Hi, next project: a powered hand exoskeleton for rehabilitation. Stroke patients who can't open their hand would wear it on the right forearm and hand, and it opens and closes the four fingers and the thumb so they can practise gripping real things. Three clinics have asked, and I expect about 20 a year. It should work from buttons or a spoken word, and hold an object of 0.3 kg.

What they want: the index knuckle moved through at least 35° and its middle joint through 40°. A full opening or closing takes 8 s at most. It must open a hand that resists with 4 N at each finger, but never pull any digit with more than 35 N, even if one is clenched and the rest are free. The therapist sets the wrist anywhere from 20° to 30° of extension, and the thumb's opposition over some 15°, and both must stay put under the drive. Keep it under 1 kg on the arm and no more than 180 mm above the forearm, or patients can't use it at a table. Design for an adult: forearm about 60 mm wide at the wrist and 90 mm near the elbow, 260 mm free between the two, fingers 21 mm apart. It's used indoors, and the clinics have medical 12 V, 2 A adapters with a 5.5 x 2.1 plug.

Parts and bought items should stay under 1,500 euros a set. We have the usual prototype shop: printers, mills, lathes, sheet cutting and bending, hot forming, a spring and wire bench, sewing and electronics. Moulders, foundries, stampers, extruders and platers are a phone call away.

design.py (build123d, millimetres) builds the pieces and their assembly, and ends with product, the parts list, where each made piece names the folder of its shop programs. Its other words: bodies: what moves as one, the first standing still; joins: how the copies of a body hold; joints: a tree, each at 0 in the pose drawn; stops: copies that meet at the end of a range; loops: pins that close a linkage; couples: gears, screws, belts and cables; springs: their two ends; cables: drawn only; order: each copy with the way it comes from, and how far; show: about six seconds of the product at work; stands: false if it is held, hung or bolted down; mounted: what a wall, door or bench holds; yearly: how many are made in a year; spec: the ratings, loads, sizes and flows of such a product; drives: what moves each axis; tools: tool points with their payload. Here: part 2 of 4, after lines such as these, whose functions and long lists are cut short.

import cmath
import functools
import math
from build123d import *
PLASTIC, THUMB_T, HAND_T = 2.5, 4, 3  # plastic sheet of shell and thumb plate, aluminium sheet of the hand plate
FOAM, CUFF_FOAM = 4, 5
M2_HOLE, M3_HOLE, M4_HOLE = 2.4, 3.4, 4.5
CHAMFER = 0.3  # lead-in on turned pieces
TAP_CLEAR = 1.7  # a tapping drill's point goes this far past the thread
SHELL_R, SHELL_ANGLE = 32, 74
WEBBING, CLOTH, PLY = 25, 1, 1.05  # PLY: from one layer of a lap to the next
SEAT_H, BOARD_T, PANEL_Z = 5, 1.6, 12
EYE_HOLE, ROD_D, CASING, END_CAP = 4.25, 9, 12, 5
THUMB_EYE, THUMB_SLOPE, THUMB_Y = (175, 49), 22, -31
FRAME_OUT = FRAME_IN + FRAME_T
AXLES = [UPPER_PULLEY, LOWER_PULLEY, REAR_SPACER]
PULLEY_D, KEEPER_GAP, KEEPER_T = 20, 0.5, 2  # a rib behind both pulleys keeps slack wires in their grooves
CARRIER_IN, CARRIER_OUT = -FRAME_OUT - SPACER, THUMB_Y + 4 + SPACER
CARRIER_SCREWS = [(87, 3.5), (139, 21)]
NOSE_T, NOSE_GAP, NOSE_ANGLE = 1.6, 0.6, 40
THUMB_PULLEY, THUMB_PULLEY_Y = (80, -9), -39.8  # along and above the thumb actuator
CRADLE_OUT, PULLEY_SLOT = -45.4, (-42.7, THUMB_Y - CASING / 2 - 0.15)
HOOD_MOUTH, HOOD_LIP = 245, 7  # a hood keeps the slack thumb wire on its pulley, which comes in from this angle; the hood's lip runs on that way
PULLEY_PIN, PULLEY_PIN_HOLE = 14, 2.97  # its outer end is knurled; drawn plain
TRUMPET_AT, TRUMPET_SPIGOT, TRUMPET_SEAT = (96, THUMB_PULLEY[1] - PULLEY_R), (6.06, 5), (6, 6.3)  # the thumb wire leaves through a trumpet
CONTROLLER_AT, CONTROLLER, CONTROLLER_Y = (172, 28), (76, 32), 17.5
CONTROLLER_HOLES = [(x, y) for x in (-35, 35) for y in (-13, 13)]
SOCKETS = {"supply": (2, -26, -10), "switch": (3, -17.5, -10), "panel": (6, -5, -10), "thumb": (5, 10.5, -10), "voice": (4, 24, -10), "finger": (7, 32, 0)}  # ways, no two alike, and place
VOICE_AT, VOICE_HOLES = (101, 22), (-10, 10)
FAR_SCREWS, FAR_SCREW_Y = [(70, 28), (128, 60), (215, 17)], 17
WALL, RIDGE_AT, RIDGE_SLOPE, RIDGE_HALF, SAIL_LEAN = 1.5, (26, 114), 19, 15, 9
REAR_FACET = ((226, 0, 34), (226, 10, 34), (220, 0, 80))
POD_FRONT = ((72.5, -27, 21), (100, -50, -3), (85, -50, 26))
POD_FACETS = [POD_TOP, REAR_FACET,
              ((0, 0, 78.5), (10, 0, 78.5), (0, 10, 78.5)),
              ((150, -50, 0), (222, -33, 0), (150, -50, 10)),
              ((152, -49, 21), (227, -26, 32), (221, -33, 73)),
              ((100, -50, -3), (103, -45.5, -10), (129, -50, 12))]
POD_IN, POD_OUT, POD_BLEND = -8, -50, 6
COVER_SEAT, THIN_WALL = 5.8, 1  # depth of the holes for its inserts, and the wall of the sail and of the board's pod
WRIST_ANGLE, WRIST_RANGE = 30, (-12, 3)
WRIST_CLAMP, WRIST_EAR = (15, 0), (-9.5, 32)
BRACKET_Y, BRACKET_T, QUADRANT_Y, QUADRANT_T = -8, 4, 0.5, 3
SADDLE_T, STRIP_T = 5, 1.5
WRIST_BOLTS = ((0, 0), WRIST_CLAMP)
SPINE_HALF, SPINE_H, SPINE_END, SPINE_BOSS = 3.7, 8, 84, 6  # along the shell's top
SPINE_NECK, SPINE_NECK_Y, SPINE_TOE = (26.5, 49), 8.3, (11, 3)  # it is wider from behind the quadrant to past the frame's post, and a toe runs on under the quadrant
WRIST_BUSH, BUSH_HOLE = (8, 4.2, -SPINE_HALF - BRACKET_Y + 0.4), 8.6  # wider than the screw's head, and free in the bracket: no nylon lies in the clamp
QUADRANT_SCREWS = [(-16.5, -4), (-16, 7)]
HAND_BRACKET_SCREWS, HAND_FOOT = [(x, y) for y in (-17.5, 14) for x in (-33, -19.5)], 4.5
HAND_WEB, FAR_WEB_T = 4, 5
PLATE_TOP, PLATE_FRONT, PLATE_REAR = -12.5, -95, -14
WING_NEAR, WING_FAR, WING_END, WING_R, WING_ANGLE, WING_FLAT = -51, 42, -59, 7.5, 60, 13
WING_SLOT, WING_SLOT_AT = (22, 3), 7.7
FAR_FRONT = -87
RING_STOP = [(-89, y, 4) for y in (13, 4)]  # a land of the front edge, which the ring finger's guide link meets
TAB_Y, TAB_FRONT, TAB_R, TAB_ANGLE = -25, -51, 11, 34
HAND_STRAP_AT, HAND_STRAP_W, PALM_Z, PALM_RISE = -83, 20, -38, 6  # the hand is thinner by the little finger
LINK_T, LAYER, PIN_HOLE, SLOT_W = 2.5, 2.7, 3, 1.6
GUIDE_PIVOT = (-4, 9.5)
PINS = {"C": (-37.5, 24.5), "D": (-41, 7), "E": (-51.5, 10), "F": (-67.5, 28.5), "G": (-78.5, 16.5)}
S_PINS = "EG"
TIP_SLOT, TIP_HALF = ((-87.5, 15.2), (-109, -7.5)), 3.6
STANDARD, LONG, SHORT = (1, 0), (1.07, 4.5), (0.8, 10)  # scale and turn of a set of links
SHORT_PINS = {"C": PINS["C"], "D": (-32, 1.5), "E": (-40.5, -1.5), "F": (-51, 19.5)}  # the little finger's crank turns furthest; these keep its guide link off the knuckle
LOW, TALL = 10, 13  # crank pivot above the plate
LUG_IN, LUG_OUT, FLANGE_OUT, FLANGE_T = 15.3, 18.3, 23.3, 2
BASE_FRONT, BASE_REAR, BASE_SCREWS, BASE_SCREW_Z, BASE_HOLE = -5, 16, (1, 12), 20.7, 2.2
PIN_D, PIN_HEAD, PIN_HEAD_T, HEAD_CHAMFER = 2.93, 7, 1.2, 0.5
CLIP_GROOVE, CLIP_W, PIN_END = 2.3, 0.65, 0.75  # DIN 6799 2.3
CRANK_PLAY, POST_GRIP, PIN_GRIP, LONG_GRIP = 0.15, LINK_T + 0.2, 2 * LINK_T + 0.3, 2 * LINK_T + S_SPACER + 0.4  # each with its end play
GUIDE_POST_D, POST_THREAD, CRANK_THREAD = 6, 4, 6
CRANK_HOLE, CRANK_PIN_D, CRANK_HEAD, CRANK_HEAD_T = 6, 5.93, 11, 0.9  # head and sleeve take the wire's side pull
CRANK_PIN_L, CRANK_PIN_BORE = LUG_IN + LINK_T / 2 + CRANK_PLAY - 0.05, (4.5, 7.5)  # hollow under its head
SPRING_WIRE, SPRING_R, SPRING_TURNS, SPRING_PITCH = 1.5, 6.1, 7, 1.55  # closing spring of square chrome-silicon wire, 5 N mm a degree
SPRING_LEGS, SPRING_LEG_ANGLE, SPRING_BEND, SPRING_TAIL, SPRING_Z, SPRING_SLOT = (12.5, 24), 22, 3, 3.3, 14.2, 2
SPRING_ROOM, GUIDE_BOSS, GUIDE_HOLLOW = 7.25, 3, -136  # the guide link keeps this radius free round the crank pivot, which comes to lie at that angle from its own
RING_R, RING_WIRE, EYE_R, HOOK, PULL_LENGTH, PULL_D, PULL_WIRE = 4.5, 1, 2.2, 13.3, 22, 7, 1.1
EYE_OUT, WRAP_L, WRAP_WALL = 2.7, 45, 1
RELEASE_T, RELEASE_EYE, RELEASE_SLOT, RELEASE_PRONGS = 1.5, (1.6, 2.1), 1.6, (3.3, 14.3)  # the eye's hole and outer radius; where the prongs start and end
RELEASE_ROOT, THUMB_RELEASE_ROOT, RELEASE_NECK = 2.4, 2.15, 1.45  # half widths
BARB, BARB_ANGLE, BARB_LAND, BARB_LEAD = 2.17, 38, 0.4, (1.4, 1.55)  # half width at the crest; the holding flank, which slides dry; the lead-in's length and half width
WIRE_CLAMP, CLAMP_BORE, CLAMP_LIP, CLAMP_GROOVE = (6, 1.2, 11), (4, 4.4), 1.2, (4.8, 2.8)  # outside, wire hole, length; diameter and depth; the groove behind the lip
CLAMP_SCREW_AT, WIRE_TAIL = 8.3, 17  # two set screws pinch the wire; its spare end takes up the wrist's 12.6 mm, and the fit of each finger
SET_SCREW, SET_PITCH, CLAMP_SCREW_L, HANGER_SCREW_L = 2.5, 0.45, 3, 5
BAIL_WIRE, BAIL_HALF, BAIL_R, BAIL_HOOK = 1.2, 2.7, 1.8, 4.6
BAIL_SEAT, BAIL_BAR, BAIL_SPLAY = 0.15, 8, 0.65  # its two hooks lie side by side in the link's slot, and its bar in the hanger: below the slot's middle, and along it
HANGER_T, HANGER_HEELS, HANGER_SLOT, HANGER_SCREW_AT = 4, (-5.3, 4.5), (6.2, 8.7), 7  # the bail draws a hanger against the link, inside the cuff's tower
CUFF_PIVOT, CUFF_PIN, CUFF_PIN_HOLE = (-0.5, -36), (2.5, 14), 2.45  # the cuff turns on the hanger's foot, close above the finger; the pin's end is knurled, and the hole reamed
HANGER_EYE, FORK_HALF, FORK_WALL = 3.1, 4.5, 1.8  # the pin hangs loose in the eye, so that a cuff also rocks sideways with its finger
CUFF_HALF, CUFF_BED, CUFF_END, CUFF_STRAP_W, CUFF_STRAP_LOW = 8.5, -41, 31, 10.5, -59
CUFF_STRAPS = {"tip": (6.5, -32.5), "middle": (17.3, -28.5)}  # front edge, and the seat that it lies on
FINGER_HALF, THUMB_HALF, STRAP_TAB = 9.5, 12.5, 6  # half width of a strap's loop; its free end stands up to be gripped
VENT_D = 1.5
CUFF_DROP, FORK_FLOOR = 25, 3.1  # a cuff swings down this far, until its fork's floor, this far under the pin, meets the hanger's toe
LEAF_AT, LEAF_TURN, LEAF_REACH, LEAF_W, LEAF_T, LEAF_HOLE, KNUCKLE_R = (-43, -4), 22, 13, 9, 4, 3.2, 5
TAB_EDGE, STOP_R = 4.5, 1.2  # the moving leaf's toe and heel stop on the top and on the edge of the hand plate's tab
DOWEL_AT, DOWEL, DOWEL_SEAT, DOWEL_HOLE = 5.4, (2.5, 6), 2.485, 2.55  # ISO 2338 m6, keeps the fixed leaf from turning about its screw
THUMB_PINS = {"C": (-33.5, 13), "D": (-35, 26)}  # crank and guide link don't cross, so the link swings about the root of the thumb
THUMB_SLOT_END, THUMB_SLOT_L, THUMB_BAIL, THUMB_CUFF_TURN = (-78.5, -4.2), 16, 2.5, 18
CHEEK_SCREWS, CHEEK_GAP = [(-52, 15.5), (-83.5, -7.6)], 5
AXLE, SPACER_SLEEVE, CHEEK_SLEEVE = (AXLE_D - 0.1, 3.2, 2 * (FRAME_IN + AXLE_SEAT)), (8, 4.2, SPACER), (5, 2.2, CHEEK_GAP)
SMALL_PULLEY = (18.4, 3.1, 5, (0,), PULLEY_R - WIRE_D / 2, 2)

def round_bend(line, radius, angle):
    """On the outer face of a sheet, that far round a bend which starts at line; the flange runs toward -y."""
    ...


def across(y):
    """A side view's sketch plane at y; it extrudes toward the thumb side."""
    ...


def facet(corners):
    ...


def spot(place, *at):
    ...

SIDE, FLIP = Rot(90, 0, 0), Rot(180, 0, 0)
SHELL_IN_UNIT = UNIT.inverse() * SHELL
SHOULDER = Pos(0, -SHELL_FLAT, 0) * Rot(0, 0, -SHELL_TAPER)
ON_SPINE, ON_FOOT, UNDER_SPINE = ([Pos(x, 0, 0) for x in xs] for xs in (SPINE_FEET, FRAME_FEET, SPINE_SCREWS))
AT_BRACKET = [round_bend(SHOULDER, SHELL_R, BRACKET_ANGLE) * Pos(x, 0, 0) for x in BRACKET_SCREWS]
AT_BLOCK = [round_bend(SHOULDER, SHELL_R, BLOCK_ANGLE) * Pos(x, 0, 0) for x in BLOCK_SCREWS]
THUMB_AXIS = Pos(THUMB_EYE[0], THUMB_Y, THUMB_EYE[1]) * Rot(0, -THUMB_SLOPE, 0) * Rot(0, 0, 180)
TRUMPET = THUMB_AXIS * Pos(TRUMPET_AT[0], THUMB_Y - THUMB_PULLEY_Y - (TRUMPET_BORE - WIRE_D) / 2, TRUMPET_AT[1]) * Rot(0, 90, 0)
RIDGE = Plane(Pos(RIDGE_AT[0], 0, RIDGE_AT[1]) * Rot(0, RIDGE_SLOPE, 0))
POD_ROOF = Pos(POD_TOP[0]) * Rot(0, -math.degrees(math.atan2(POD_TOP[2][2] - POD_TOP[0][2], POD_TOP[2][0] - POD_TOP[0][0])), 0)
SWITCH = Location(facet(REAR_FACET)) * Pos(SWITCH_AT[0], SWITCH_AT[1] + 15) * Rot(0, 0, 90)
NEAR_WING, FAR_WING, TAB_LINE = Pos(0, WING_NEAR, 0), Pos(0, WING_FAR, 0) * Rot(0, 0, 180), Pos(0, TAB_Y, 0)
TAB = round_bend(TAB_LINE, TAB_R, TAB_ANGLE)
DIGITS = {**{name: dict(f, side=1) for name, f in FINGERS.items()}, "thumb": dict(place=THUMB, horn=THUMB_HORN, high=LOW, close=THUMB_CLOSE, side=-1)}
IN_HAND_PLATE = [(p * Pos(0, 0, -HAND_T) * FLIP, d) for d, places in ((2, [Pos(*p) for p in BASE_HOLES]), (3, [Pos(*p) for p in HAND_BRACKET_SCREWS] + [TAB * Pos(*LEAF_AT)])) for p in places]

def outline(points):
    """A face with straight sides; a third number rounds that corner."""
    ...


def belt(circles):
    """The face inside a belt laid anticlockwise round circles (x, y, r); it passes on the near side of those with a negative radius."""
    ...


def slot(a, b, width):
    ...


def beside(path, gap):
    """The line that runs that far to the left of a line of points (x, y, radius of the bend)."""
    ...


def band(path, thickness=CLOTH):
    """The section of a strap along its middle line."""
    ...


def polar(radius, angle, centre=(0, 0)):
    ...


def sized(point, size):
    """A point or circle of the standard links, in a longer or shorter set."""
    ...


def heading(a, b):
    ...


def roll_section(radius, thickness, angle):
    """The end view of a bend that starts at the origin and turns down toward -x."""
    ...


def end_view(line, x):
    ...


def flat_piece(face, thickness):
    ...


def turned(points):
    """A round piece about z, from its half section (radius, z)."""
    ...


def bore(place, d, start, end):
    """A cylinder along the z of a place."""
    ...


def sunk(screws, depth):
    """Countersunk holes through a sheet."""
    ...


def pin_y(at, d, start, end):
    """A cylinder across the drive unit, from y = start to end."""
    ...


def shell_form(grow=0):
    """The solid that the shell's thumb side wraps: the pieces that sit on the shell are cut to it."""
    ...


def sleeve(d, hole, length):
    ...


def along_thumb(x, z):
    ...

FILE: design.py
def make_thumb_carrier():
    lie = lambda points: outline([(*along_thumb(x, z), r) for x, z, r in points])
    (axle, _), (front, low), (seat, deep) = THUMB_PULLEY, TRUMPET_AT, TRUMPET_SEAT
    hub, room = along_thumb(*THUMB_PULLEY), SMALL_PULLEY[0] / 2 + KEEPER_GAP
    mouth = polar(HOOD_LIP, HOOD_MOUTH, THUMB_PULLEY)
    with BuildPart() as carrier:
        with BuildSketch(across(CARRIER_IN)):
            add(lie([(159.5, 12, 11), (159.5, -19, 18), (76, -16.5, 5), (30, -18.5, 5), (-7, -7, 5), (-7, 7, 5), (17, 10, 0), (44, 10, 0), (60, 8, 0)]))
            add(slot(along_thumb(20, -1), along_thumb(66, -2.5), 10), mode=Mode.SUBTRACT)  # behind the actuator
        extrude(amount=CARRIER_IN - CARRIER_OUT)
        with BuildSketch(across(CARRIER_OUT)):  # the seam across the nose
            add(slot(along_thumb(141, 12), along_thumb(148, -18), 0.8))
        extrude(amount=-0.4, mode=Mode.SUBTRACT)
        with BuildPart():  # the round nose runs out over the shell's shoulder
            with BuildSketch(Plane(SHELL_IN_UNIT * round_bend(SHOULDER, SHELL_R, NOSE_ANGLE))):
                add(outline([(32, 8), (37.5, -15.5, 14), (69, 8)]))
            extrude(amount=NOSE_GAP + NOSE_T + 1, both=True)
            add(SHELL_IN_UNIT * shell_form(NOSE_GAP + NOSE_T), mode=Mode.INTERSECT)
        add(SHELL_IN_UNIT * shell_form(NOSE_GAP), mode=Mode.SUBTRACT)
        with BuildSketch(across(CARRIER_OUT)):
            add(lie([(front, 8.5, 1), (front, -16.5, 0), (axle - 4, -16.5, 2), (axle - 4, 8.5, 1)]))
        extrude(amount=CARRIER_OUT - CRADLE_OUT)
        with BuildSketch(across(THUMB_Y - 2)):
            add(lie([(front, -10, 0), (front, low - 5.5, 1), (front - 6, low - 5.5, 2), (axle + 4, -16.5, 0), (axle + 4, -10, 0)]))
        extrude(amount=THUMB_Y - 2 - CRADLE_OUT)
        with BuildSketch(across(PULLEY_SLOT[1] + KEEPER_T)):  # the pulley's hood
            add(belt([(*hub, room + KEEPER_T), (*along_thumb(*polar(room + KEEPER_T / 2, HOOD_MOUTH - 90, mouth)), KEEPER_T / 2)]))
        extrude(amount=PULLEY_SLOT[1] + KEEPER_T - CRADLE_OUT)
        with BuildSketch(across(PULLEY_SLOT[0])):
            add(lie([(104, 8.5, 2), (104, -8, 2), (90, -8, 0), (90, 8.5, 0)]))
        extrude(amount=PULLEY_SLOT[0] - CRADLE_OUT)
        with BuildSketch(across(THUMB_Y - 7.5)):
            add(lie([(17, 10, 0), (44, 10, 0), (44, 7.8, 0), (17, 7.8, 0)]))
        extrude(amount=THUMB_Y - 7.5 - CARRIER_OUT)
        add(pin_y(CARRIER_SCREWS[1], 8, CARRIER_OUT - 1, CARRIER_OUT))
        add(THUMB_AXIS * Pos(81, 0, 0) * Box(31, CASING + 0.3, CASING + 0.3, mode=Mode.PRIVATE), mode=Mode.SUBTRACT)
        with BuildSketch(across(PULLEY_SLOT[1])):  # room for the pulley, and for the terminal above it
            add(lie([(front + 1, 2.2, 0), (front + 1, -9, 0), (axle + 9.8, -9, 0), (axle + 9.8, low - 2, 3), (axle, low - 3, 0), (axle, 0.7, 0), (axle + 6, 0.7, 0), (axle + 8, 2.2, 0)]))
            add(slot(hub, along_thumb(*polar(2 * HOOD_LIP, HOOD_MOUTH, THUMB_PULLEY)), 2 * room))
        extrude(amount=PULLEY_SLOT[1] - PULLEY_SLOT[0], mode=Mode.SUBTRACT)
        add(TRUMPET * turned([(0, 0), (0, -deep - 0.3 * seat), (seat / 2, -deep), (seat / 2, 0)]), mode=Mode.SUBTRACT)
        add([pin_y(THUMB_EYE, M4_HOLE, THUMB_Y, 0), *[pin_y(p, 4, CARRIER_IN - 5.5, 0) for p in CARRIER_SCREWS]], mode=Mode.SUBTRACT)
        add(pin_y(hub, PULLEY_PIN_HOLE, CRADLE_OUT, CRADLE_OUT + PULLEY_PIN + 1), mode=Mode.SUBTRACT)
    return carrier.part


# ---------------------------------------------------------------- cover
@functools.cache
def sail(inset):
    """The tall wedge over the finger actuator; with an inset, the room inside it."""
    lean = math.radians(SAIL_LEAN)
    top = RIDGE_HALF + inset * math.tan(lean) - inset / math.cos(lean)
    low = top + 125 * math.tan(lean)
    with BuildPart() as body:
        with BuildSketch(Plane(RIDGE.location * Location(Plane.YZ.offset(-15 - inset)))):
            add(outline([(-top, -inset, 5 - inset), (-low, -125 - inset), (low, -125 - inset), (top, -inset, 5 - inset)]))
        extrude(amount=280)
        split(bisect_by=facet(REAR_FACET).offset(-inset), keep=Keep.BOTTOM)
    return body.part


@functools.cache
def pod(inset):
    """The faceted flare over the thumb actuator, open in front and below."""
    with BuildPart() as body:
        with Locations((40 - inset, POD_OUT + 1.6 * inset, -30 - inset)):
            Box(200, POD_IN - POD_OUT - 2.6 * inset, 130, align=Align.MIN)
        for corners in POD_FACETS:
            split(bisect_by=facet(corners).offset(-inset), keep=Keep.BOTTOM)
        if not inset:
            fillet(body.edges().filter_by(lambda e: e.center().Z > -20 and e.center().X > 45), 2.5)
            split(bisect_by=facet(POD_FRONT), keep=Keep.BOTTOM)
    return body.part


@functools.cache
def board_pod(inset):
    with BuildPart() as body:
        with BuildSketch(Plane.XY.offset(-10 - inset)):
            add(outline([(104 + 2 * inset, 14), (124 + inset / 2, 29.5 - inset, 8), (240, 29.5 - inset), (240, 8), (200, 8)]))
        extrude(amount=58.5)
        for plane in (facet(REAR_FACET), RIDGE):
            split(bisect_by=plane.offset(-inset), keep=Keep.BOTTOM)
    return body.part


def over_ridge(x, r=0):
    return x, RIDGE_AT[1] + 0.4 - (x - RIDGE_AT[0]) * math.tan(math.radians(RIDGE_SLOPE)), r


def on_pod_top(along, up=0):
    p = spot(POD_ROOF, along, 0, up)
    return p.X, p.Z


def sail_flank(along, up):
    """Across the drive unit: the sail's near face, above that place on the pod's top."""
    return RIDGE.to_local_coords(spot(POD_ROOF, along, 0, up)).Z * math.tan(math.radians(SAIL_LEAN)) - RIDGE_HALF


def cap_slot():
    return RIDGE.location * Pos(-5, 0, 0) * Box(36, 15, 12, mode=Mode.PRIVATE)


def make_near_cover():
    with BuildPart() as cover:
        add([sail(0), pod(0)])
        with BuildSketch(end_view(POD_ROOF, 0)):  # the blend from the sail into the pod's top, as far as the window
            foot, top, sunk_by = sail_flank(0, 0), sail_flank(0, POD_BLEND), WALL / 2
            add(outline([(foot - POD_BLEND, 0), (foot, 0, POD_BLEND), (top, POD_BLEND), (top + sunk_by, POD_BLEND), (foot + sunk_by, -sunk_by), (foot - POD_BLEND, -sunk_by)]))
        extrude(amount=70, dir=spot(POD_ROOF, 70, sail_flank(70, 0), 0) - spot(POD_ROOF, 0, foot, 0))
        add([sail(THIN_WALL), pod(WALL)], mode=Mode.SUBTRACT)
        for at, body in zip(AXLES, (sail(WALL / 2), sail(WALL / 2), pod(WALL / 2))):
            add(pin_y(at, 8, POD_OUT, -FRAME_OUT) & body)
        with BuildSketch(across(-0.1)):
            add(outline([over_ridge(17, 6), (25, 52, 60), (32.5, 2.5, 5), (72.5, 20.5), (92, -14), (126.5, 1.5, 4), (130, 12, 3), (119, 35, 1.5), (148, 20, 50), (178, 19, 40),
                         (232, 35), (232, 90), (150, 90), over_ridge(110)]))
        extrude(amount=60, mode=Mode.INTERSECT)
        with BuildSketch(across(-13)):  # the window: through the sail, the pod's top and the pod's side
            add(outline([(56.5, 95, 1), (58, 72, 30), (70, 51.5, 14), on_pod_top(56), on_pod_top(68, -1), on_pod_top(81), (136, 67.5, 4)]))
        extrude(amount=13, mode=Mode.SUBTRACT)
        with BuildSketch(Plane(POD_ROOF).offset(1)):
            add(outline([(56, -13), (56, -25), (73, -46), (73, -52), (90, -52), (90, -43), (81, -26), (81, -13)]))
        extrude(amount=-4, mode=Mode.SUBTRACT)
        with BuildSketch(across(-41)):
            add(outline([on_pod_top(73, -3), (161, 46, 1), on_pod_top(90, -3), on_pod_top(81, -1)]))
        extrude(amount=11, mode=Mode.SUBTRACT)
        add(cap_slot(), mode=Mode.SUBTRACT)
        add(SWITCH * Box(19.2, 12.9, 10, mode=Mode.PRIVATE), mode=Mode.SUBTRACT)  # stop switch
        add([pin_y(p, 4, -FRAME_OUT - COVER_SEAT, 0) for p in AXLES], mode=Mode.SUBTRACT)
    return cover.part


def make_far_cover():
    seat = FRAME_OUT + 2
    with BuildPart() as cover:
        add([sail(0), board_pod(0)])
        add([sail(THIN_WALL), board_pod(THIN_WALL)], mode=Mode.SUBTRACT)
        for at, body in zip(FAR_SCREWS, (sail(WALL / 2), sail(WALL / 2), board_pod(WALL / 2))):
            add(pin_y(at, 9, seat, 40) & body)
        with BuildSketch(across(60)):
            add(outline([over_ridge(20.5, 6), (30, 36, 20), (40, 19, 8), (112, 8, 20), (232, 8), (232, 60), over_ridge(180)]))
        extrude(amount=59.9, mode=Mode.INTERSECT)
        with BuildSketch(across(40)):
            add(outline([(56.5, 95, 1), (58, 72, 30), (76, 38, 14), (104, 38, 4), (120, 52, 4), (120, 73, 4)]))
        extrude(amount=27, mode=Mode.SUBTRACT)
        add(cap_slot(), mode=Mode.SUBTRACT)
        add([pin_y(p, M3_HOLE, 0, 40) for p in FAR_SCREWS] + [pin_y(p, 6.4, FAR_SCREW_Y, 40) for p in FAR_SCREWS], mode=Mode.SUBTRACT)
    return cover.part


# ---------------------------------------------------------------- electronics
def make_controller_board():
    with BuildPart() as board:
        with BuildSketch():
            RectangleRounded(*CONTROLLER, 2)
            with Locations(CONTROLLER_HOLES):
                Circle(1.1, mode=Mode.SUBTRACT)
        extrude(amount=BOARD_T)
    return board.part


def socket_place(name):
    _, x, y = SOCKETS[name]
    return Pos(x, y, BOARD_T) * Rot(0, 0, 90 if name == "finger" else 0)


def make_socket(ways):  # JST PH side-entry socket with its keyed plug, mouth toward -y
    with BuildPart() as socket:
        with Locations((0, -2.4, 0)):
            Box(2 * ways + 1.9, 7.6, 4.8, align=(Align.CENTER, Align.CENTER, Align.MIN))
        with Locations((0, -7.2, 0.4)):
            Box(2 * ways + 1.4, 2, 4, align=(Align.CENTER, Align.CENTER, Align.MIN))
    return socket.part


def make_voice_module():
    with BuildPart() as module:
        with BuildSketch():
            RectangleRounded(26, 18, 1.5)
            with Locations([(x, 0) for x in VOICE_HOLES]):
                Circle(1.1, mode=Mode.SUBTRACT)
        extrude(amount=BOARD_T)
        Box(14, 15, 4.2, align=(Align.CENTER, Align.CENTER, Align.MIN))
    return module.part


def make_rocker_switch():  # cut-out 19.2 x 12.9
    with BuildPart() as switch:
        with BuildSketch(Plane.XZ):
            add(outline([(-8.3, 2), (8.3, 2), (8.3, 5.1), (0, 3.1), (-8.3, 2.1)]))
        extrude(amount=5, both=True)
        Box(21, 15, 2, align=(Align.CENTER, Align.CENTER, Align.MIN))
        Box(19, 12.7, 11, align=(Align.CENTER, Align.CENTER, Align.MAX))
        with GridLocations(7, 1, 2, 1):
            Box(0.8, 4.8, 17.1, align=(Align.CENTER, Align.CENTER, Align.MAX))
    return switch.part


def make_cable_clip():  # nylon P-clip, 3.2 mm
    with BuildPart() as clip:
        with BuildSketch(Plane.YZ):
            add(outline([(-7, 0), (3.5, 0), (3.5, 1), (-7, 1)]))
            with Locations((-6.5, 2.6)):
                Circle(2.6)
                Circle(1.6, mode=Mode.SUBTRACT)
        extrude(amount=3.5, both=True)
        add(bore(Pos(), M3_HOLE, -1, 2), mode=Mode.SUBTRACT)
    return clip.part


def make_supply_plug():  # in-line DC socket 5.5 x 2.1
    return turned([(0, 0), (3, 0), (5, 10), (5, 36), (2.8, 36), (2.8, 27), (0, 27)])


def make_microphone():
    return turned([(0, 0), (2.5, 0), (4, 5), (4, 16, 1.5), (0, 16)])


# ---------------------------------------------------------------- wrist
def saddle(start, end, first, last, thickness):
    """A pad that lies on the shell's shoulder between two angles."""
    with BuildPart() as pad:
        with BuildSketch(end_view(round_bend(SHOULDER, SHELL_R, first) * Pos(0, 0, thickness), start)):
            add(roll_section(SHELL_R + thickness, thickness, last - first))
        extrude(amount=end - start)
    return pad.part


def make_wrist_bracket():
    with BuildPart() as bracket:
        with BuildSketch(across(BRACKET_Y + BRACKET_T)):
            add(outline([(-21, 6, 5), (0, -11), (0, -14), (26, -14), (10, 27.5, 9), (-2.5, 29, 2), (-6, 40, 3.5), (-16.5, 36.5, 3.5), (-14, 29.5, 1.5), (-21.5, 26.5, 5)]))
        extrude(amount=BRACKET_T)
        with BuildSketch(across(BRACKET_Y)):
            add(outline([(-20.8, 26, 6), (-20.3, -0.3, 6), (12.5, 10, 6), (8, 24.8, 6)]))
            add(outline([(-15, 19.3, 2.5), (-14, 7, 2.5), (5.5, 13, 2), (5.5, 17.8, 2)]), mode=Mode.SUBTRACT)
        extrude(amount=6)
        fillet(bracket.faces().sort_by(Axis.Y)[0].edges(), 1.2)
        with BuildSketch(across(BRACKET_Y)):
            add(outline([(-16, 20), (-15, 6), (-4, 9.5), (-6, 14, 1.5), (-3, 19)]))
        extrude(amount=2.5)
        add(SHELL_IN_UNIT * shell_form(), mode=Mode.SUBTRACT)
        add([SHELL_IN_UNIT * saddle(0.5, 25.5, 3, 29, SADDLE_T), SHELL_IN_UNIT * saddle(25.5, 35, 3, 25, STRIP_T)])
        add([*[pin_y(p, BUSH_HOLE, BRACKET_Y, 5) for p in WRIST_BOLTS], pin_y(WRIST_EAR, M3_HOLE, BRACKET_Y - 1, 5)], mode=Mode.SUBTRACT)
        add([bore(SHELL_IN_UNIT * p, M3_HOLE, -1, SADDLE_T) for p in AT_BRACKET] + [bore(SHELL_IN_UNIT * p, 6.2, SADDLE_T - 0.3, SADDLE_T + 1.6) for p in AT_BRACKET], mode=Mode.SUBTRACT)
    return bracket.part


def spine_face():
    """Its side view, on the shell's top."""
    pivot, clamp = [(p.X, p.Z) for p in (spot(SHELL_IN_UNIT.inverse(), x, 0, z) for x, z in WRIST_BOLTS)]
    top = pivot[1] + SPINE_BOSS
    with BuildSketch() as face:
        add(outline([(3, 0, 1), (SPINE_END, 0, 1), (SPINE_END, SPINE_H, 1), (SPINE_NECK[0] - 1, SPINE_H, 4.5), (clamp[0] + SPINE_BOSS - 2, top, 5),
                     (pivot[0] - SPINE_BOSS, top, 5), (pivot[0] - SPINE_BOSS, pivot[1] - 3, 5)]))
        with Locations(pivot, clamp):
            Circle(2.05, mode=Mode.SUBTRACT)
    return face.sketch.face()


def spine_step(end):
    """What stands out from the lug toward the far side, as far back as end."""
    (front, toe), top = SPINE_TOE, SPINE_H + 2
    return outline([(front, -1), (end, -1), (end, top), (SPINE_NECK[0], top), (SPINE_NECK[0], toe, 5.5), (front, toe)])


def make_wrist_spine():
    """A bar under the frame's front foot, which rises into a lug between the wrist bracket and the quadrant."""
    with BuildPart() as spine:
        with BuildSketch(across(QUADRANT_Y)):
            add(spine_face())
        extrude(amount=QUADRANT_Y + SPINE_HALF)
        for y, end in ((SPINE_HALF, SPINE_END + 1), (SPINE_NECK_Y, SPINE_NECK[1])):
            with BuildSketch(across(y)):
                add(spine_face())
                add(spine_step(end), mode=Mode.INTERSECT)
            extrude(amount=y - QUADRANT_Y)
        add(sunk([(p * FLIP, 3) for p in UNDER_SPINE], SPINE_H) + [bore(p, 3, -1, SPINE_H + 1) for p in ON_SPINE], mode=Mode.SUBTRACT)  # the plain holes are tapped M3
    return spine.part


def make_wrist_bush():
    return sleeve(*WRIST_BUSH)


def quadrant_face():
    """Drawn in the hand's frame; the arc slot's ends meet the clamp screw. The wires' pull presses the hand bracket's foot against its toe."""
    reach, first, last = WRIST_CLAMP[0], WRIST_ANGLE + WRIST_RANGE[0], WRIST_ANGLE + WRIST_RANGE[1]
    with BuildSketch() as face:
        add(belt([(-34, PLATE_TOP + HAND_FOOT + 2.5, 2.5), (0, PLATE_TOP + HAND_FOOT + 7, 7), (*polar(reach, first), 5), (*polar(7.5, 60), 15.4), (*polar(reach, 88), 7), (*QUADRANT_SCREWS[1], 4.5)]))
        with BuildLine(mode=Mode.PRIVATE) as track:
            CenterArc((0, 0), reach, first, last - first)
        SlotArc(track.edge(), 4.2, mode=Mode.SUBTRACT)
        Circle(2.05, mode=Mode.SUBTRACT)
        with Locations(QUADRANT_SCREWS):
            Circle(M3_HOLE / 2, mode=Mode.SUBTRACT)
    return face.sketch.face()


def make_wrist_quadrant():
    return flat_piece(quadrant_face(), QUADRANT_T)


def make_hand_bracket():
    """Two webs on one foot; the quadrant stands between them."""
    with BuildPart() as bracket:
        with BuildSketch(across(QUADRANT_Y)):
            add(outline([(-36, PLATE_TOP), (-14.5, PLATE_TOP), (-11, -4, 3), (-11, 12, 3), (-21, 12, 3), (-23, 1, 2), (-27.5, 1, 1.5), (-28.3, 18, 4), (-37.5, 18, 4.4)]))
            add(slot((-32, -5), (-33, 12), 1.8), mode=Mode.SUBTRACT)
            with Locations(QUADRANT_SCREWS):
                Circle(2, mode=Mode.SUBTRACT)
        extrude(amount=HAND_WEB)
        with BuildSketch(across(QUADRANT_Y + QUADRANT_T + 0.1)):
            add(outline([(-31, PLATE_TOP), (-14.5, PLATE_TOP), (-11, -4, 3), (-11, 12, 3), (-20, 12, 3), (-31, PLATE_TOP + HAND_FOOT)]))
            with Locations(QUADRANT_SCREWS):
                Circle(1.6, mode=Mode.SUBTRACT)
        extrude(amount=-FAR_WEB_T)
        with BuildSketch(Plane.XY.offset(PLATE_TOP)):
            add(outline([(-37.5, -22, 3), (-14.5, -22, 3), (-14.5, 18, 3), (-37.5, 18, 3)]))
            with Locations(HAND_BRACKET_SCREWS):
                Circle(M3_HOLE / 2, mode=Mode.SUBTRACT)
        extrude(amount=HAND_FOOT)
    return bracket.part


def make_thumb_block():
    face = Plane(round_bend(SHOULDER, SHELL_R, 68))
    with BuildPart() as block:
        with BuildSketch(face.offset(-3)):
            add(outline([(-13, -10, 2), (14, -10, 3), (14, 9, 3), (-13, 9, 2)]))
        extrude(amount=14)
        fillet(block.faces().sort_by(Axis(face.origin, face.z_dir))[-1].edges(), 1.5)
        with BuildSketch(face.offset(11)):
            with Locations((-2, 6)):
                RectangleRounded(9, 5, 1.2)
        extrude(amount=2.5)
        with BuildSketch(face.offset(11)):
            with Locations((-2, 6)):
                Rectangle(5, 5)
        extrude(amount=1, mode=Mode.SUBTRACT)
        with BuildSketch(face.offset(3)):
            with Locations((-9, -1)):
                Rectangle(12, 13)
        extrude(amount=5.5, mode=Mode.SUBTRACT)
        with BuildSketch(face.offset(8.5)):  # hollow underneath
            with Locations((5.5, -1.5)):
                RectangleRounded(13, 13, 2)
        extrude(amount=-12, mode=Mode.SUBTRACT)
        add(shell_form(), mode=Mode.SUBTRACT)
        add(saddle(1, 23, 33, 66, 3))
        add([bore(p, M3_HOLE, -1, 4) for p in AT_BLOCK] + [bore(p, 7, 2.8, 12) for p in AT_BLOCK], mode=Mode.SUBTRACT)
    return block.part


# ---------------------------------------------------------------- hand plate
def hand_top_face():
    """It reaches under the feet of all four cranks. When a release has let go, its front edge stops the guide link before S link and tip link come into line."""
    notch = (TAB_FRONT - WING_END) / 2 - 0.05
    with BuildSketch() as top:
        add(outline([(PLATE_FRONT, WING_NEAR), (WING_END, WING_NEAR), (WING_END, TAB_Y + 4, notch), (TAB_FRONT, TAB_Y + 4, notch), (TAB_FRONT, TAB_Y), (PLATE_REAR, TAB_Y), (PLATE_REAR, 18, 6),
                     (-44, WING_FAR - 3, 6), (WING_END + 4, WING_FAR - 3, 3), (WING_END, WING_FAR), (FAR_FRONT, WING_FAR), (FAR_FRONT + 5, 30, 8), (FAR_FRONT + 5, 22, 8), *RING_STOP, (PLATE_FRONT, -3, 8)]))
        add(outline([(-77, 23, 3), (-58, 23, 3), (-58, 35, 3), (-77, 35, 3)]), mode=Mode.SUBTRACT)
    return top.sketch.face()


def by_tab_edge(along, inset=0):
    """On the tab's free edge, which runs beside the thumb hinge."""
    return polar(along, LEAF_TURN, polar(LEAF_REACH - TAB_EDGE - inset, LEAF_TURN - 90, LEAF_AT))


def wing_face(start, end, strap):
    with BuildSketch() as wing:
        add(outline([(start, 0), (start, -WING_FLAT, 3), (end, -WING_FLAT, 3), (end, 0)]))
        with Locations((strap, -WING_SLOT_AT)):
            RectangleRounded(*WING_SLOT, 1, mode=Mode.SUBTRACT)
    return wing.sketch.face()


def hand_wings():
    """Each bend's line, ends, radius and angle, and the flange beyond it."""
    strap = HAND_STRAP_AT + HAND_STRAP_W / 2
    return [(NEAR_WING, PLATE_FRONT, WING_END, WING_R, WING_ANGLE, wing_face(PLATE_FRONT, WING_END, strap)),
            (FAR_WING, -WING_END, -FAR_FRONT, WING_R, WING_ANGLE, wing_face(-WING_END, -FAR_FRONT, -strap)),
            (TAB_LINE, TAB_FRONT, PLATE_REAR, TAB_R, TAB_ANGLE, outline([(TAB_FRONT, 0), (*by_tab_edge(-10), 4), (*by_tab_edge(23), 4), (PLATE_REAR, 0)]))]


def dowel_place():
    return TAB * Pos(*polar(DOWEL_AT, LEAF_TURN - 90, LEAF_AT))


def make_hand_plate():
    with BuildPart() as plate:
        with BuildSketch():
            add(hand_top_face())
        extrude(amount=-HAND_T)
        for line, start, end, radius, angle, flange in hand_wings():
            with BuildSketch(end_view(line, start)):
                add(roll_section(radius, HAND_T, angle))
            extrude(amount=end - start)
            with BuildSketch(Plane(round_bend(line, radius, angle))):
                add(flange)
            extrude(amount=-HAND_T)
        add(sunk(IN_HAND_PLATE, HAND_T) + [bore(dowel_place(), DOWEL_HOLE, -HAND_T - 1, 1)], mode=Mode.SUBTRACT)
    return plate.part


def hand_pad_face():
    return outline([(PLATE_FRONT - 1.5, WING_NEAR + 0.2, 2), (WING_END, WING_NEAR + 0.2, 3), (WING_END, TAB_Y + 1, 4), (PLATE_REAR, TAB_Y + 1, 1), (PLATE_REAR, 18, 6), (-44, WING_FAR - 2, 6),
                    (FAR_FRONT, WING_FAR - 0.5, 2), (FAR_FRONT + 5, 30, 8), (FAR_FRONT + 5, 22, 8), *RING_STOP, (PLATE_FRONT - 1.5, -5, 8)])


def tab_pad_face():
    return outline([(TAB_FRONT + 0.5, -0.3, 2), (*by_tab_edge(-9, 1.5), 3), (*by_tab_edge(20, 1.5), 1), (by_tab_edge(20, 1.5)[0], -0.3, 1)])


def make_tab_pad():
    return flat_piece(tab_pad_face(), FOAM)


def make_hand_pad():
    return flat_piece(hand_pad_face(), FOAM)


def round_wing(wing):
    """A strap's way round the bar of a wing: up its outside, in through its slot and down its inside."""
    outside, inside = PLY / 2, -HAND_T - PLY / 2
    on = lambda down, out: tuple(spot(round_bend(wing, WING_R, WING_ANGLE), 0, -down, out))[1:]
    return [(*on(WING_FLAT + 3, outside), 6), (*on(WING_SLOT_AT, outside), 1.5), (*on(WING_SLOT_AT, inside), 1.5), (*on(WING_FLAT + 2, inside), 3)]


def hand_strap_path():
    """From its free end under the palm to the near wing; its other end is sewn back onto it for 30 mm."""
    side = WING_NEAR - 12
    return [(15, PALM_Z), (side, PALM_Z, 12), *round_wing(NEAR_WING), (side + 1.3, PALM_Z + PLY, 11), (side + 42, PALM_Z + PLY)]


def palm_strap_path():
    """It closes on the hand strap by 65 mm of hook and loop; its other end goes round the far wing's bar and is sewn back onto it."""
    side, low = WING_FAR + 12, PALM_Z - PLY
    under = [(8, low), (17, low, 20), (side - 1.3, low + PALM_RISE, 9)]
    lap = beside(under + [round_wing(FAR_WING)[-1][:2]], -PLY)[:3]
    return [(-50, low), *under[1:], *round_wing(FAR_WING)[::-1], *lap[::-1]]


def strip(path, width):
    with BuildPart() as piece:
        with BuildSketch(Plane.YZ):
            add(band(path))
        extrude(amount=width)
    return piece.part


def make_hand_strap():
    return strip(hand_strap_path(), HAND_STRAP_W)


def make_palm_strap():
    return strip(palm_strap_path(), HAND_STRAP_W)

# ---------------------------------------------------------------- finger linkage
def spring_tails():
    """Where the closing spring's two legs end: in the base, and in the crank."""
    leaves = polar(SPRING_R, 90 - SPRING_LEG_ANGLE)
    return (SPRING_LEGS[0], -SPRING_R), polar(SPRING_LEGS[1], -SPRING_LEG_ANGLE, leaves)


def tail_slot(tail, angle):
    return slot(polar(0.5 - SPRING_BEND, angle, tail), polar(0.5, angle, tail), SPRING_SLOT)


def base_outline(high, inside=2.5):
    return outline([(BASE_FRONT, -high), (BASE_REAR, -high), (BASE_REAR, 1.5, 3), (3.5, 1.5, inside), (-1.8, 15.3, 4), (-9.7, 12.3, 4), (BASE_FRONT, -1, 9)])


def base_face(high):
    tail = spring_tails()[0]
    with BuildSketch() as lug:
        add(base_outline(high))
        with Locations((0, 0), GUIDE_PIVOT):
            Circle(M3_HOLE / 2, mode=Mode.SUBTRACT)
        add(tail_slot(tail, 0), mode=Mode.SUBTRACT)
    return lug.sketch.face()


def finger_base(high, side=1):
    with BuildPart() as base:
        with BuildSketch(Plane.XY.offset(side * LUG_IN)):
            add(base_face(high))
        extrude(amount=side * (LUG_OUT - LUG_IN))
        with BuildSketch(Plane.XY.offset(side * LUG_OUT)):
            add(outline([(BASE_FRONT, -high), (BASE_REAR, -high), (BASE_REAR, FLANGE_T - high), (BASE_FRONT, FLANGE_T - high)]))
        extrude(amount=side * (FLANGE_OUT - LUG_OUT))
        add(sunk([(Pos(*p, side * LUG_OUT) * (Pos() if side > 0 else FLIP), 3) for p in ((0, 0), GUIDE_PIVOT)], LUG_OUT - LUG_IN), mode=Mode.SUBTRACT)
        add([bore(Pos(x, -high, side * BASE_SCREW_Z) * Rot(-90, 0, 0), BASE_HOLE, -1, FLANGE_T + 1) for x in BASE_SCREWS], mode=Mode.SUBTRACT)
    return base.part


def make_low_base():
    return finger_base(LOW)


def make_tall_base():
    return finger_base(TALL)


def make_thumb_base():
    return finger_base(LOW, -1)


def journal(length):
    """Half section of a journal that hangs from z = 0, with the groove for a DIN 6799 2.3 clip."""
    r, groove, end = PIN_D / 2, CLIP_GROOVE / 2, -length - CLIP_W - PIN_END
    return [(0, end), (r - CHAMFER, end), (r, end + CHAMFER), (r, -length - CLIP_W), (groove, -length - CLIP_W), (groove, -length), (r, -length), (r, 0)]


def make_link_pin(grip=PIN_GRIP):
    return turned(journal(grip) + [(PIN_HEAD / 2, 0), (PIN_HEAD / 2, PIN_HEAD_T - HEAD_CHAMFER), (PIN_HEAD / 2 - HEAD_CHAMFER, PIN_HEAD_T), (0, PIN_HEAD_T)])


GUIDE_POST_L = LUG_IN - 2 * LAYER - LINK_T / 2 - 0.05


def post_end(d, top, thread):
    """Half section of the end that a screw draws against the base, tapped M3."""
    return [(d / 2, top - CHAMFER), (d / 2 - CHAMFER, top), (1.5, top), (1.5, top - thread), (1.25, top - thread), (1.25, top - thread - TAP_CLEAR + 0.75), (0, top - thread - TAP_CLEAR)]


def make_crank_pin():
    r, floor = CRANK_PIN_BORE[0] / 2, CRANK_PIN_BORE[1] - CRANK_HEAD_T
    hollow = [(0, floor), (r, floor - 0.6 * r), (r, -CRANK_HEAD_T)]
    return turned(hollow + [(CRANK_HEAD / 2 - CHAMFER, -CRANK_HEAD_T), (CRANK_HEAD / 2, CHAMFER - CRANK_HEAD_T), (CRANK_HEAD / 2, 0), (CRANK_PIN_D / 2, 0)] + post_end(CRANK_PIN_D, CRANK_PIN_L, CRANK_THREAD))


def make_guide_post():
    return turned(journal(POST_GRIP) + [(GUIDE_POST_D / 2 - CHAMFER, 0), (GUIDE_POST_D / 2, CHAMFER)] + post_end(GUIDE_POST_D, GUIDE_POST_L, POST_THREAD))


SPRING_HEIGHT = SPRING_PITCH * (SPRING_TURNS + (180 + SPRING_LEG_ANGLE) / 360)


def spring_leg(root, way, length, out):
    """A leg's middle line: from the coil along way, then bent into a tail along z."""
    knee, tail = root + way * (length - SPRING_BEND), Vector(0, 0, out)
    turn = knee + (way + tail) * SPRING_BEND
    return Wire([Edge.make_line(root, knee), Edge.make_tangent_arc(knee, way, turn), Edge.make_line(turn, turn + tail * (SPRING_TAIL - SPRING_BEND))])


def closing_spring(side):
    top, low = side * SPRING_Z, side * (SPRING_Z - SPRING_HEIGHT)
    legs = [spring_leg(Vector(0, -SPRING_R, top), Vector(1, 0, 0), SPRING_LEGS[0], side),
            spring_leg(Vector(*polar(SPRING_R, 90 - SPRING_LEG_ANGLE), low), Vector(*polar(1, -SPRING_LEG_ANGLE)), SPRING_LEGS[1], -side)]
    with BuildPart() as spring:
        with BuildSketch(Plane.XZ):
            with Locations((SPRING_R, (top + low) / 2)):
                Rectangle(SPRING_WIRE + 0.06, SPRING_HEIGHT + SPRING_WIRE + 0.06)
        revolve(axis=Axis.Z)
        for leg in legs:
            with BuildSketch(Plane(leg @ 0, x_dir=(0, 0, 1), z_dir=leg % 0)):
                Rectangle(SPRING_WIRE, SPRING_WIRE)
            sweep(path=leg)
    return spring.part


def make_closing_spring():
    return closing_spring(1)


def make_thumb_spring():
    return closing_spring(-1)


def set_pins(size):
    return {name: sized(p, size) for name, p in PINS.items()} | (SHORT_PINS if size == SHORT else {})


def digit_pins(name):
    return THUMB_PINS if name == "thumb" else set_pins(DIGITS[name]["size"])


def crank_face(name):
    """The foot stops on the plate before a digit can be overextended."""
    horn, foot, tail, pins = DIGITS[name]["horn"], 1.1 - DIGITS[name]["high"], spring_tails()[1], digit_pins(name)
    toe = 22.5 if name in ("index", "thumb") else 25.8  # the others stand behind the next finger's base
    if name == "thumb":
        back, window, nose = [(*horn, 3.3)], [(28, 24, 1.8), (33.5, 32, 0.9)], []  # a straight back keeps the arm deep over its hollow
    else:
        waist = (14.5, 14, 15.5) if horn[0] > 15 else (15.5, 12, 18.5)  # the two far cranks, which the wires pull most aside, are fuller
        throat = (horn[0] + 22.2, horn[1] - 15, -20)  # the throat clears the pull spring of a closed finger
        back, window = [waist, throat, (*horn, 3.3), (horn[0] - 26.5, 52, -21) if horn[0] < 15 else (horn[0] - 30, 52, -22.5)], [(horn[0] - 3.8, 33, 1.8), (horn[0] - 3, 40.5, 0.9)]
        half = (5 - heading(pins["C"], pins["E"])) / 2
        nose = [(*pins["E"], 3.8), (*polar(7.5 / math.sin(math.radians(half)), 5 - half, pins["C"]), -3.5)]  # it lies behind the arc link
    with BuildSketch() as crank:
        add(belt([(0, 0, 6), (toe - 4.6, foot, -3), (toe, foot, 1), (28.8, foot, 1), *back, (*pins["C"], 4), *nose, (12, 13.8, -11.5)]))
        add(belt(window), mode=Mode.SUBTRACT)
        add(tail_slot(tail, -SPRING_LEG_ANGLE), mode=Mode.SUBTRACT)
        Circle(CRANK_HOLE / 2, mode=Mode.SUBTRACT)
        with Locations(horn, *[pins[p] for p in "CE" if p in pins]):
            Circle(PIN_HOLE / 2, mode=Mode.SUBTRACT)
        if 15 < horn[0] < 30:
            with Locations((horn[0] - 10.5, 28.5)):
                Circle(1.25, mode=Mode.SUBTRACT)
    return crank.sketch.face()


def guide_face(pins):
    """Drawn about its own pivot, with its length along -x. It has a spur on top, and a hollow below for the closing spring."""
    d = (-math.dist(GUIDE_PIVOT, pins["D"]), 0)
    with BuildSketch() as guide:
        add(belt([(0, 0, GUIDE_BOSS), (-3.3, 6.6, 2.7), (-8.3, 7.2, -2), (*d, 4.2), (-20.5, 0.4, 4.6), (*polar(math.hypot(*GUIDE_PIVOT), GUIDE_HOLLOW), -SPRING_ROOM)]))
        add(slot((-15, 0.6), (d[0] + 5, 0), SLOT_W), mode=Mode.SUBTRACT)
        with Locations((0, 0), d):
            Circle(PIN_HOLE / 2, mode=Mode.SUBTRACT)
    return guide.sketch.face()


def link_face(circles, holes, slots=()):
    with BuildSketch() as link:
        add(belt(circles))
        for a, b in slots:
            add(slot(a, b, SLOT_W), mode=Mode.SUBTRACT)
        with Locations(holes):
            Circle(PIN_HOLE / 2, mode=Mode.SUBTRACT)
    return link.sketch.face()


def arc_face(size):
    c, d, f = (set_pins(size)[p] for p in "CDF")
    back, hollow = ([], (-44, 14, -4)) if size == SHORT else ([sized((-52.5, 17, 20), size)], sized((-53, 18.5, -11), size))
    return link_face([(*d, 4), (*c, 4.2), *back, (*f, 4), hollow], [c, d, f])


def s_face(size):
    """The standard link's outline, turned and scaled to the set's two pins."""
    e, g = (set_pins(size)[p] for p in S_PINS)
    fit = math.dist(e, g) / math.dist(PINS["E"], PINS["G"]), heading(e, g) - heading(PINS["E"], PINS["G"])
    circles = [(0, 0, 4), (-5.5, 3, 8), (-14.5, 16.5, -7.8), (-27, 6.5, 4.3), (-21.5, -1.2, -5), (-14.8, 9.3, 5.5), (-7.5, 2.8, -3)]
    return link_face([(e[0] + x, e[1] + y, r) for x, y, r in (sized(c, fit) for c in circles)], [e, g])


SLOT_RISE = heading(*TIP_SLOT[::-1]) - WRIST_ANGLE  # of a slot over its cuff
THUMB_SLOT = (polar(THUMB_SLOT_L, THUMB_CUFF_TURN + SLOT_RISE, THUMB_SLOT_END), THUMB_SLOT_END)


def under_slot(ends, half, radius=3):
    """The hollow that ends a link's lower edge, which runs beside its slot for the hanger."""
    return (*polar(half + radius, heading(*ends[::-1]) - 90, ends[0]), -radius)


def tip_face(size):
    f, g, eye, ends = set_pins(size)["F"], set_pins(size)["G"], sized((-84, 25), size), [sized(p, size) for p in TIP_SLOT]
    return link_face([(*f, 4), (*eye, 3.8), sized((-93.5, 22.5, -3.5), size), (*ends[1], TIP_HALF), under_slot(ends, TIP_HALF, 2), (*g, 3.7)], [f, g, eye], [ends])


def thumb_link_face():
    c, d = THUMB_PINS.values()
    end = polar(-6, THUMB_CUFF_TURN + SLOT_RISE, THUMB_SLOT_END)
    with BuildSketch() as link:
        add(belt([(*c, 4), (*d, 4), (-49, 13, 8), (*end, TIP_HALF), under_slot(THUMB_SLOT, TIP_HALF, 6)]))
        add(slot(*THUMB_SLOT, SLOT_W), mode=Mode.SUBTRACT)
        with Locations(c, d):
            Circle(PIN_HOLE / 2, mode=Mode.SUBTRACT)
        with Locations(CHEEK_SCREWS):
            Circle(1.1, mode=Mode.SUBTRACT)
    return link.sketch.face()


def cheek_face():
    with BuildSketch() as cheek:
        add(slot(*CHEEK_SCREWS, 7.2))
        with Locations(CHEEK_SCREWS):
            Circle(1.1, mode=Mode.SUBTRACT)
    return cheek.sketch.face()


def finger_crank(name):
    return flat_piece(crank_face(name), LINK_T)


def make_index_crank():
    return finger_crank("index")


def make_middle_crank():
    return finger_crank("middle")


def make_ring_crank():
    return finger_crank("ring")


def make_little_crank():
    return finger_crank("little")


def make_thumb_crank():
    return finger_crank("thumb")


def make_guide_link(size=STANDARD):
    return flat_piece(guide_face(set_pins(size)), LINK_T)


def make_thumb_guide_link():
    return flat_piece(guide_face(THUMB_PINS), LINK_T)


def make_arc_link(size=STANDARD):
    return flat_piece(arc_face(size), LINK_T)


def make_s_link(size=STANDARD):
    return flat_piece(s_face(size), LINK_T)


def make_tip_link(size=STANDARD):
    return flat_piece(tip_face(size), LINK_T)


def make_thumb_link():
    return flat_piece(thumb_link_face(), LINK_T)


def make_thumb_cheek():
    return flat_piece(cheek_face(), LINK_T)


def make_cheek_spacer():
    return sleeve(*CHEEK_SLEEVE)


def make_horn_ring():  # split ring through the horn's hole, which is the origin; its two turns are drawn as one
    with BuildPart() as ring:
        with Locations(Pos(RING_R + 0.3, 0, 0) * SIDE):
            Torus(RING_R, RING_WIRE / 2)
    return ring.part


def make_pull_spring():  # extension spring along x, with a full loop in the ring and a hook behind, on which the wrap keeps the clip
    wire, end = PULL_WIRE, HOOK + PULL_LENGTH
    eye = HOOK - 2.3 - wire / 2
    with BuildPart() as spring:
        with BuildSketch(Plane.YZ.offset(HOOK)):
            Circle(PULL_D / 2)
            Circle(PULL_D / 2 - wire, mode=Mode.SUBTRACT)
        extrude(amount=PULL_LENGTH)
        with Locations((eye, 0, 0)):
            Torus(EYE_R, wire / 2)
        with BuildSketch(Plane.YZ.offset(end + EYE_OUT)):
            with Locations((-EYE_R, 0)):
                Circle(wire / 2)
        revolve(axis=Axis((end + EYE_OUT, 0, 0), (0, 0, 1)), revolution_arc=180)
        for centre, coil in ((eye, HOOK + wire / 2), (end + EYE_OUT, end - wire / 2)):
            a, b = Vector(centre, EYE_R, 0), Vector(coil, (PULL_D - wire) / 2, 0)
            add(Solid.make_cylinder(wire / 2 - 0.1, (b - a).length, Plane(a, z_dir=b - a)))
    return spring.part


def on_barb(half):
    """How far from the clip's eye the barb's holding flank has that half width."""
    return RELEASE_PRONGS[1] + (half - RELEASE_NECK) / math.tan(math.radians(BARB_ANGLE))


def release_face(root):
    """Along x from its eye: two tapered prongs, each with a barb."""
    (hole, eye), (start, end), crest = RELEASE_EYE, RELEASE_PRONGS, on_barb(BARB)
    tip = crest + BARB_LAND + BARB_LEAD[0]
    side = [(-eye, eye, eye - 0.3), (start, root, 0), (end, RELEASE_NECK, 0.8), (crest, BARB, 0), (crest + BARB_LAND, BARB, 0), (tip, BARB_LEAD[1], 0)]
    with BuildSketch() as face:
        add(outline(side + [(x, -y, r) for x, y, r in side[::-1]]))
        add(slot((start + RELEASE_SLOT / 2, 0), (tip + 1, 0), RELEASE_SLOT), mode=Mode.SUBTRACT)
        Circle(hole / 2, mode=Mode.SUBTRACT)
    return face.sketch.face()


def make_release_clip(root=RELEASE_ROOT):
    return flat_piece(release_face(root), RELEASE_T)


def make_wire_clamp():
    """From its mouth: the lip that the barbs catch behind, then the wire's hole, with a tapped hole across it."""
    (outside, hole, length), (mouth, deep), (groove, wide) = WIRE_CLAMP, CLAMP_BORE, CLAMP_GROOVE
    r, lip = outside / 2, CLAMP_LIP
    with BuildPart() as clamp:
        add(turned([(mouth / 2 + CHAMFER, 0), (r - CHAMFER, 0), (r, CHAMFER), (r, length - CHAMFER), (r - CHAMFER, length), (hole / 2 + CHAMFER, length), (hole / 2, length - CHAMFER),
                    (hole / 2, deep + 0.3 * (mouth - hole)), (mouth / 2, deep), (mouth / 2, lip + wide), (groove / 2, lip + wide), (groove / 2, lip), (mouth / 2, lip), (mouth / 2, CHAMFER)]))
        add(bore(Pos(0, 0, CLAMP_SCREW_AT) * SIDE, SET_SCREW, -outside, outside), mode=Mode.SUBTRACT)
    return clamp.part


def make_spiral_wrap(length=WRAP_L):
    with BuildSketch() as section:
        add(Pos(0, PULL_D / 2 + WRAP_WALL) * roll_section(PULL_D / 2 + WRAP_WALL, WRAP_WALL, 335))
    return Solid.extrude_linear_with_rotation(section.sketch.face(), (0, 0, 0), (0, 0, length), 19 * length)


# ---------------------------------------------------------------- cuffs
def bail_corners():
    """From hook to hook: x along the link's slot, y up from its middle, z across the link."""
    half = [(-BAIL_SPLAY, -BAIL_SEAT, BAIL_HALF - BAIL_HOOK), (-BAIL_SPLAY, -BAIL_SEAT, BAIL_HALF), (0, -BAIL_BAR, BAIL_HALF)]
    return [Vector(BAIL_SPLAY + side * x, y, side * z) for side in (1, -1) for x, y, z in half[::side]]


def make_bail():
    with BuildPart() as bail:
        with BuildLine() as path:
            FilletPolyline(*bail_corners(), radius=BAIL_R)
        with BuildSketch(Plane(path.line @ 0, z_dir=path.line % 0)):
            Circle(BAIL_WIRE / 2)
        sweep(path=path.line)
    return bail.part


def under_link(along, below):
    """In a cuff's frame: along the slot from the bail's front hook, and below its middle."""
    return polar(below, SLOT_RISE - 90, polar(along, SLOT_RISE))


BAR_SLOT = BAIL_SPLAY - (SLOT_W - BAIL_WIRE) / 2 + 0.02  # the screw holds the bail's bar against this slot's rear flank
CONE_POINT = 0.2
CONE_TIP = BAIL_SPLAY + BAIL_BAR - HANGER_SCREW_AT - BAIL_WIRE / math.sqrt(2) - CONE_POINT / 2


def hanger_screw_place(along):
    """On the axis of a hanger's screw; z points at the key."""
    return Pos(*under_link(along, HANGER_SCREW_AT), HANGER_T / 2) * Rot(0, 0, SLOT_RISE) * Rot(0, -90, 0)


def hanger_face():
    corner, (x, y), (front, rear) = 0.6, sized((-2.5, 1 - FORK_FLOOR), (1, -CUFF_DROP)), HANGER_HEELS
    head = [(1.5, 10, 1.2), (rear - corner, TIP_HALF + corner, corner), (front + corner, TIP_HALF + corner, corner), (front - 2, 9.5, -2)]
    with BuildSketch() as face:
        add(belt([*[(*under_link(along, below), r) for along, below, r in head], (CUFF_PIVOT[0] + x, CUFF_PIVOT[1] + y, 1), (*CUFF_PIVOT, 2.6), (4.3, -28, -5)]))
        add(slot(*[under_link(BAR_SLOT, below) for below in HANGER_SLOT], SLOT_W), mode=Mode.SUBTRACT)
        with Locations(CUFF_PIVOT):
            Circle(HANGER_EYE / 2, mode=Mode.SUBTRACT)
    return face.sketch.face()


def make_hanger():
    """It is slid along the link to suit the finger, and locked from the front: its screw's cone forces the bail's bar down, and so draws the hanger's
    flat top against the link with 150 N. Its toe stops the cuff before the finger is bent backward."""
    with BuildPart() as hanger:
        with BuildSketch():
            add(hanger_face())
        extrude(amount=HANGER_T)
        add(bore(hanger_screw_place(BAR_SLOT), SET_SCREW, 0, 1 - HANGER_HEELS[0]), mode=Mode.SUBTRACT)
    return hanger.part


def make_cuff():
    """Its tower is a fork, in which the hanger swings back by 50 degrees as the finger curls. Only the thumb-side cheek has a lip, over the tip strap's
    fixed end: both straps close on top, in the open."""
    (front, low), (rear, high) = CUFF_STRAPS.values()
    horn, floor = rear + CUFF_STRAP_W + 0.3, CUFF_PIVOT[1] - FORK_FLOOR
    with BuildPart() as cuff:
        with BuildSketch():
            add(outline([(-4, CUFF_BED, 2.5), (CUFF_END, CUFF_BED, 1), (CUFF_END, high + 3.5, 1.4), (horn, high + 3.5, 1), (horn, high), (rear, high), (rear, low), (front - 0.3, low), (front - 0.3, low + 2.5),
                         (15, low + 2.5, 0.8), (15, -23, 1), (8, -23, 3), (*under_link(6.2, TIP_HALF + 0.4), 3), (*under_link(-6, TIP_HALF + 0.4), 1.5)]))
            add(outline([(rear + 2, high - 2, 1), (rear + 2, CUFF_BED + 2, 1), (horn, CUFF_BED + 2, 1), (horn, high - 2, 1)]), mode=Mode.SUBTRACT)
            add(outline([(front + 0.5, low - 2, 1), (front + 0.5, CUFF_BED + 2, 1), (rear, CUFF_BED + 2, 1), (rear, low - 2, 1)]), mode=Mode.SUBTRACT)
        extrude(amount=CUFF_HALF, both=True)
        with BuildSketch(Plane.ZY):
            for side in (-1, 1):
                add(outline([(side * 6, 0), (side * 6, -14, 6), (side * (CUFF_HALF + 1), -24), (side * (CUFF_HALF + 1), 0)]))
            inside = [(FORK_HALF, 0, 0), (FORK_HALF, -15, 6), (CUFF_HALF - FORK_WALL, -22, 6), (CUFF_HALF - FORK_WALL, low, 1)]
            add(outline(inside + [(-z, y, r) for z, y, r in inside[::-1]]))
        extrude(amount=16, both=True, mode=Mode.SUBTRACT)
        with BuildSketch():
            add(outline([(-6, 0), (-6, floor), (3, floor, 2), (front - 1.5, low), (front - 1.5, 0)]))
        extrude(amount=HANGER_T / 2 + 0.4, both=True, mode=Mode.SUBTRACT)
        with BuildSketch(Plane.XY.offset(FORK_HALF)):
            add(outline([(front - 0.3, low), (16, low), (16, 0), (front - 0.3, 0)]))
        extrude(amount=-FORK_HALF - CUFF_HALF, mode=Mode.SUBTRACT)
        add(bore(Pos(*CUFF_PIVOT, -CUFF_HALF), CUFF_PIN_HOLE, 0, CUFF_PIN[1] + 1), mode=Mode.SUBTRACT)
    return cuff.part


def cuff_pad_face():
    return outline([(-1.5, -CUFF_HALF, 2), (CUFF_END + 2, -CUFF_HALF, 2), (CUFF_END + 2, CUFF_HALF, 2), (-1.5, CUFF_HALF, 2)])


def make_cuff_pad():
    return flat_piece(cuff_pad_face(), CUFF_FOAM)


def cuff_strap_path(which, half):
    """A hook-and-loop band round cuff and finger. It is glued across its seat, runs down the thumb side and up the far side, and closes on top; one ply lies between two fingers."""
    seat, tab = CUFF_STRAPS[which][1] + CLOTH / 2, 1.2 - (FORK_HALF if which == "tip" else CUFF_HALF)
    return [(CUFF_HALF - 0.5, seat), (-half, seat, half - 8), (-half, CUFF_STRAP_LOW, half - 1), (half, CUFF_STRAP_LOW, half - 1), (half, seat + PLY, half - 8),
            (tab, seat + PLY, 1.5), (tab, seat + PLY + STRAP_TAB)]


def cuff_strap_vents(which, half):
    """Across the band, and height: staggered holes in both upright runs."""
    top = CUFF_STRAPS[which][1] + 6.5 - half
    return [((3, 7.5)[k % 2], top - 3 * k) for k in range(int((top - CUFF_STRAP_LOW - half) / 3) + 1)]


def cuff_strap(which, half):
    with BuildPart() as strap:
        add(strip(cuff_strap_path(which, half), CUFF_STRAP_W))
        with BuildSketch(Plane.XZ):
            with Locations(cuff_strap_vents(which, half)):
                Circle(VENT_D / 2)
        extrude(amount=15, both=True, mode=Mode.SUBTRACT)
    return strap.part


def make_tip_strap(half=FINGER_HALF):
    return cuff_strap("tip", half)


def make_middle_strap(half=FINGER_HALF):
    return cuff_strap("middle", half)
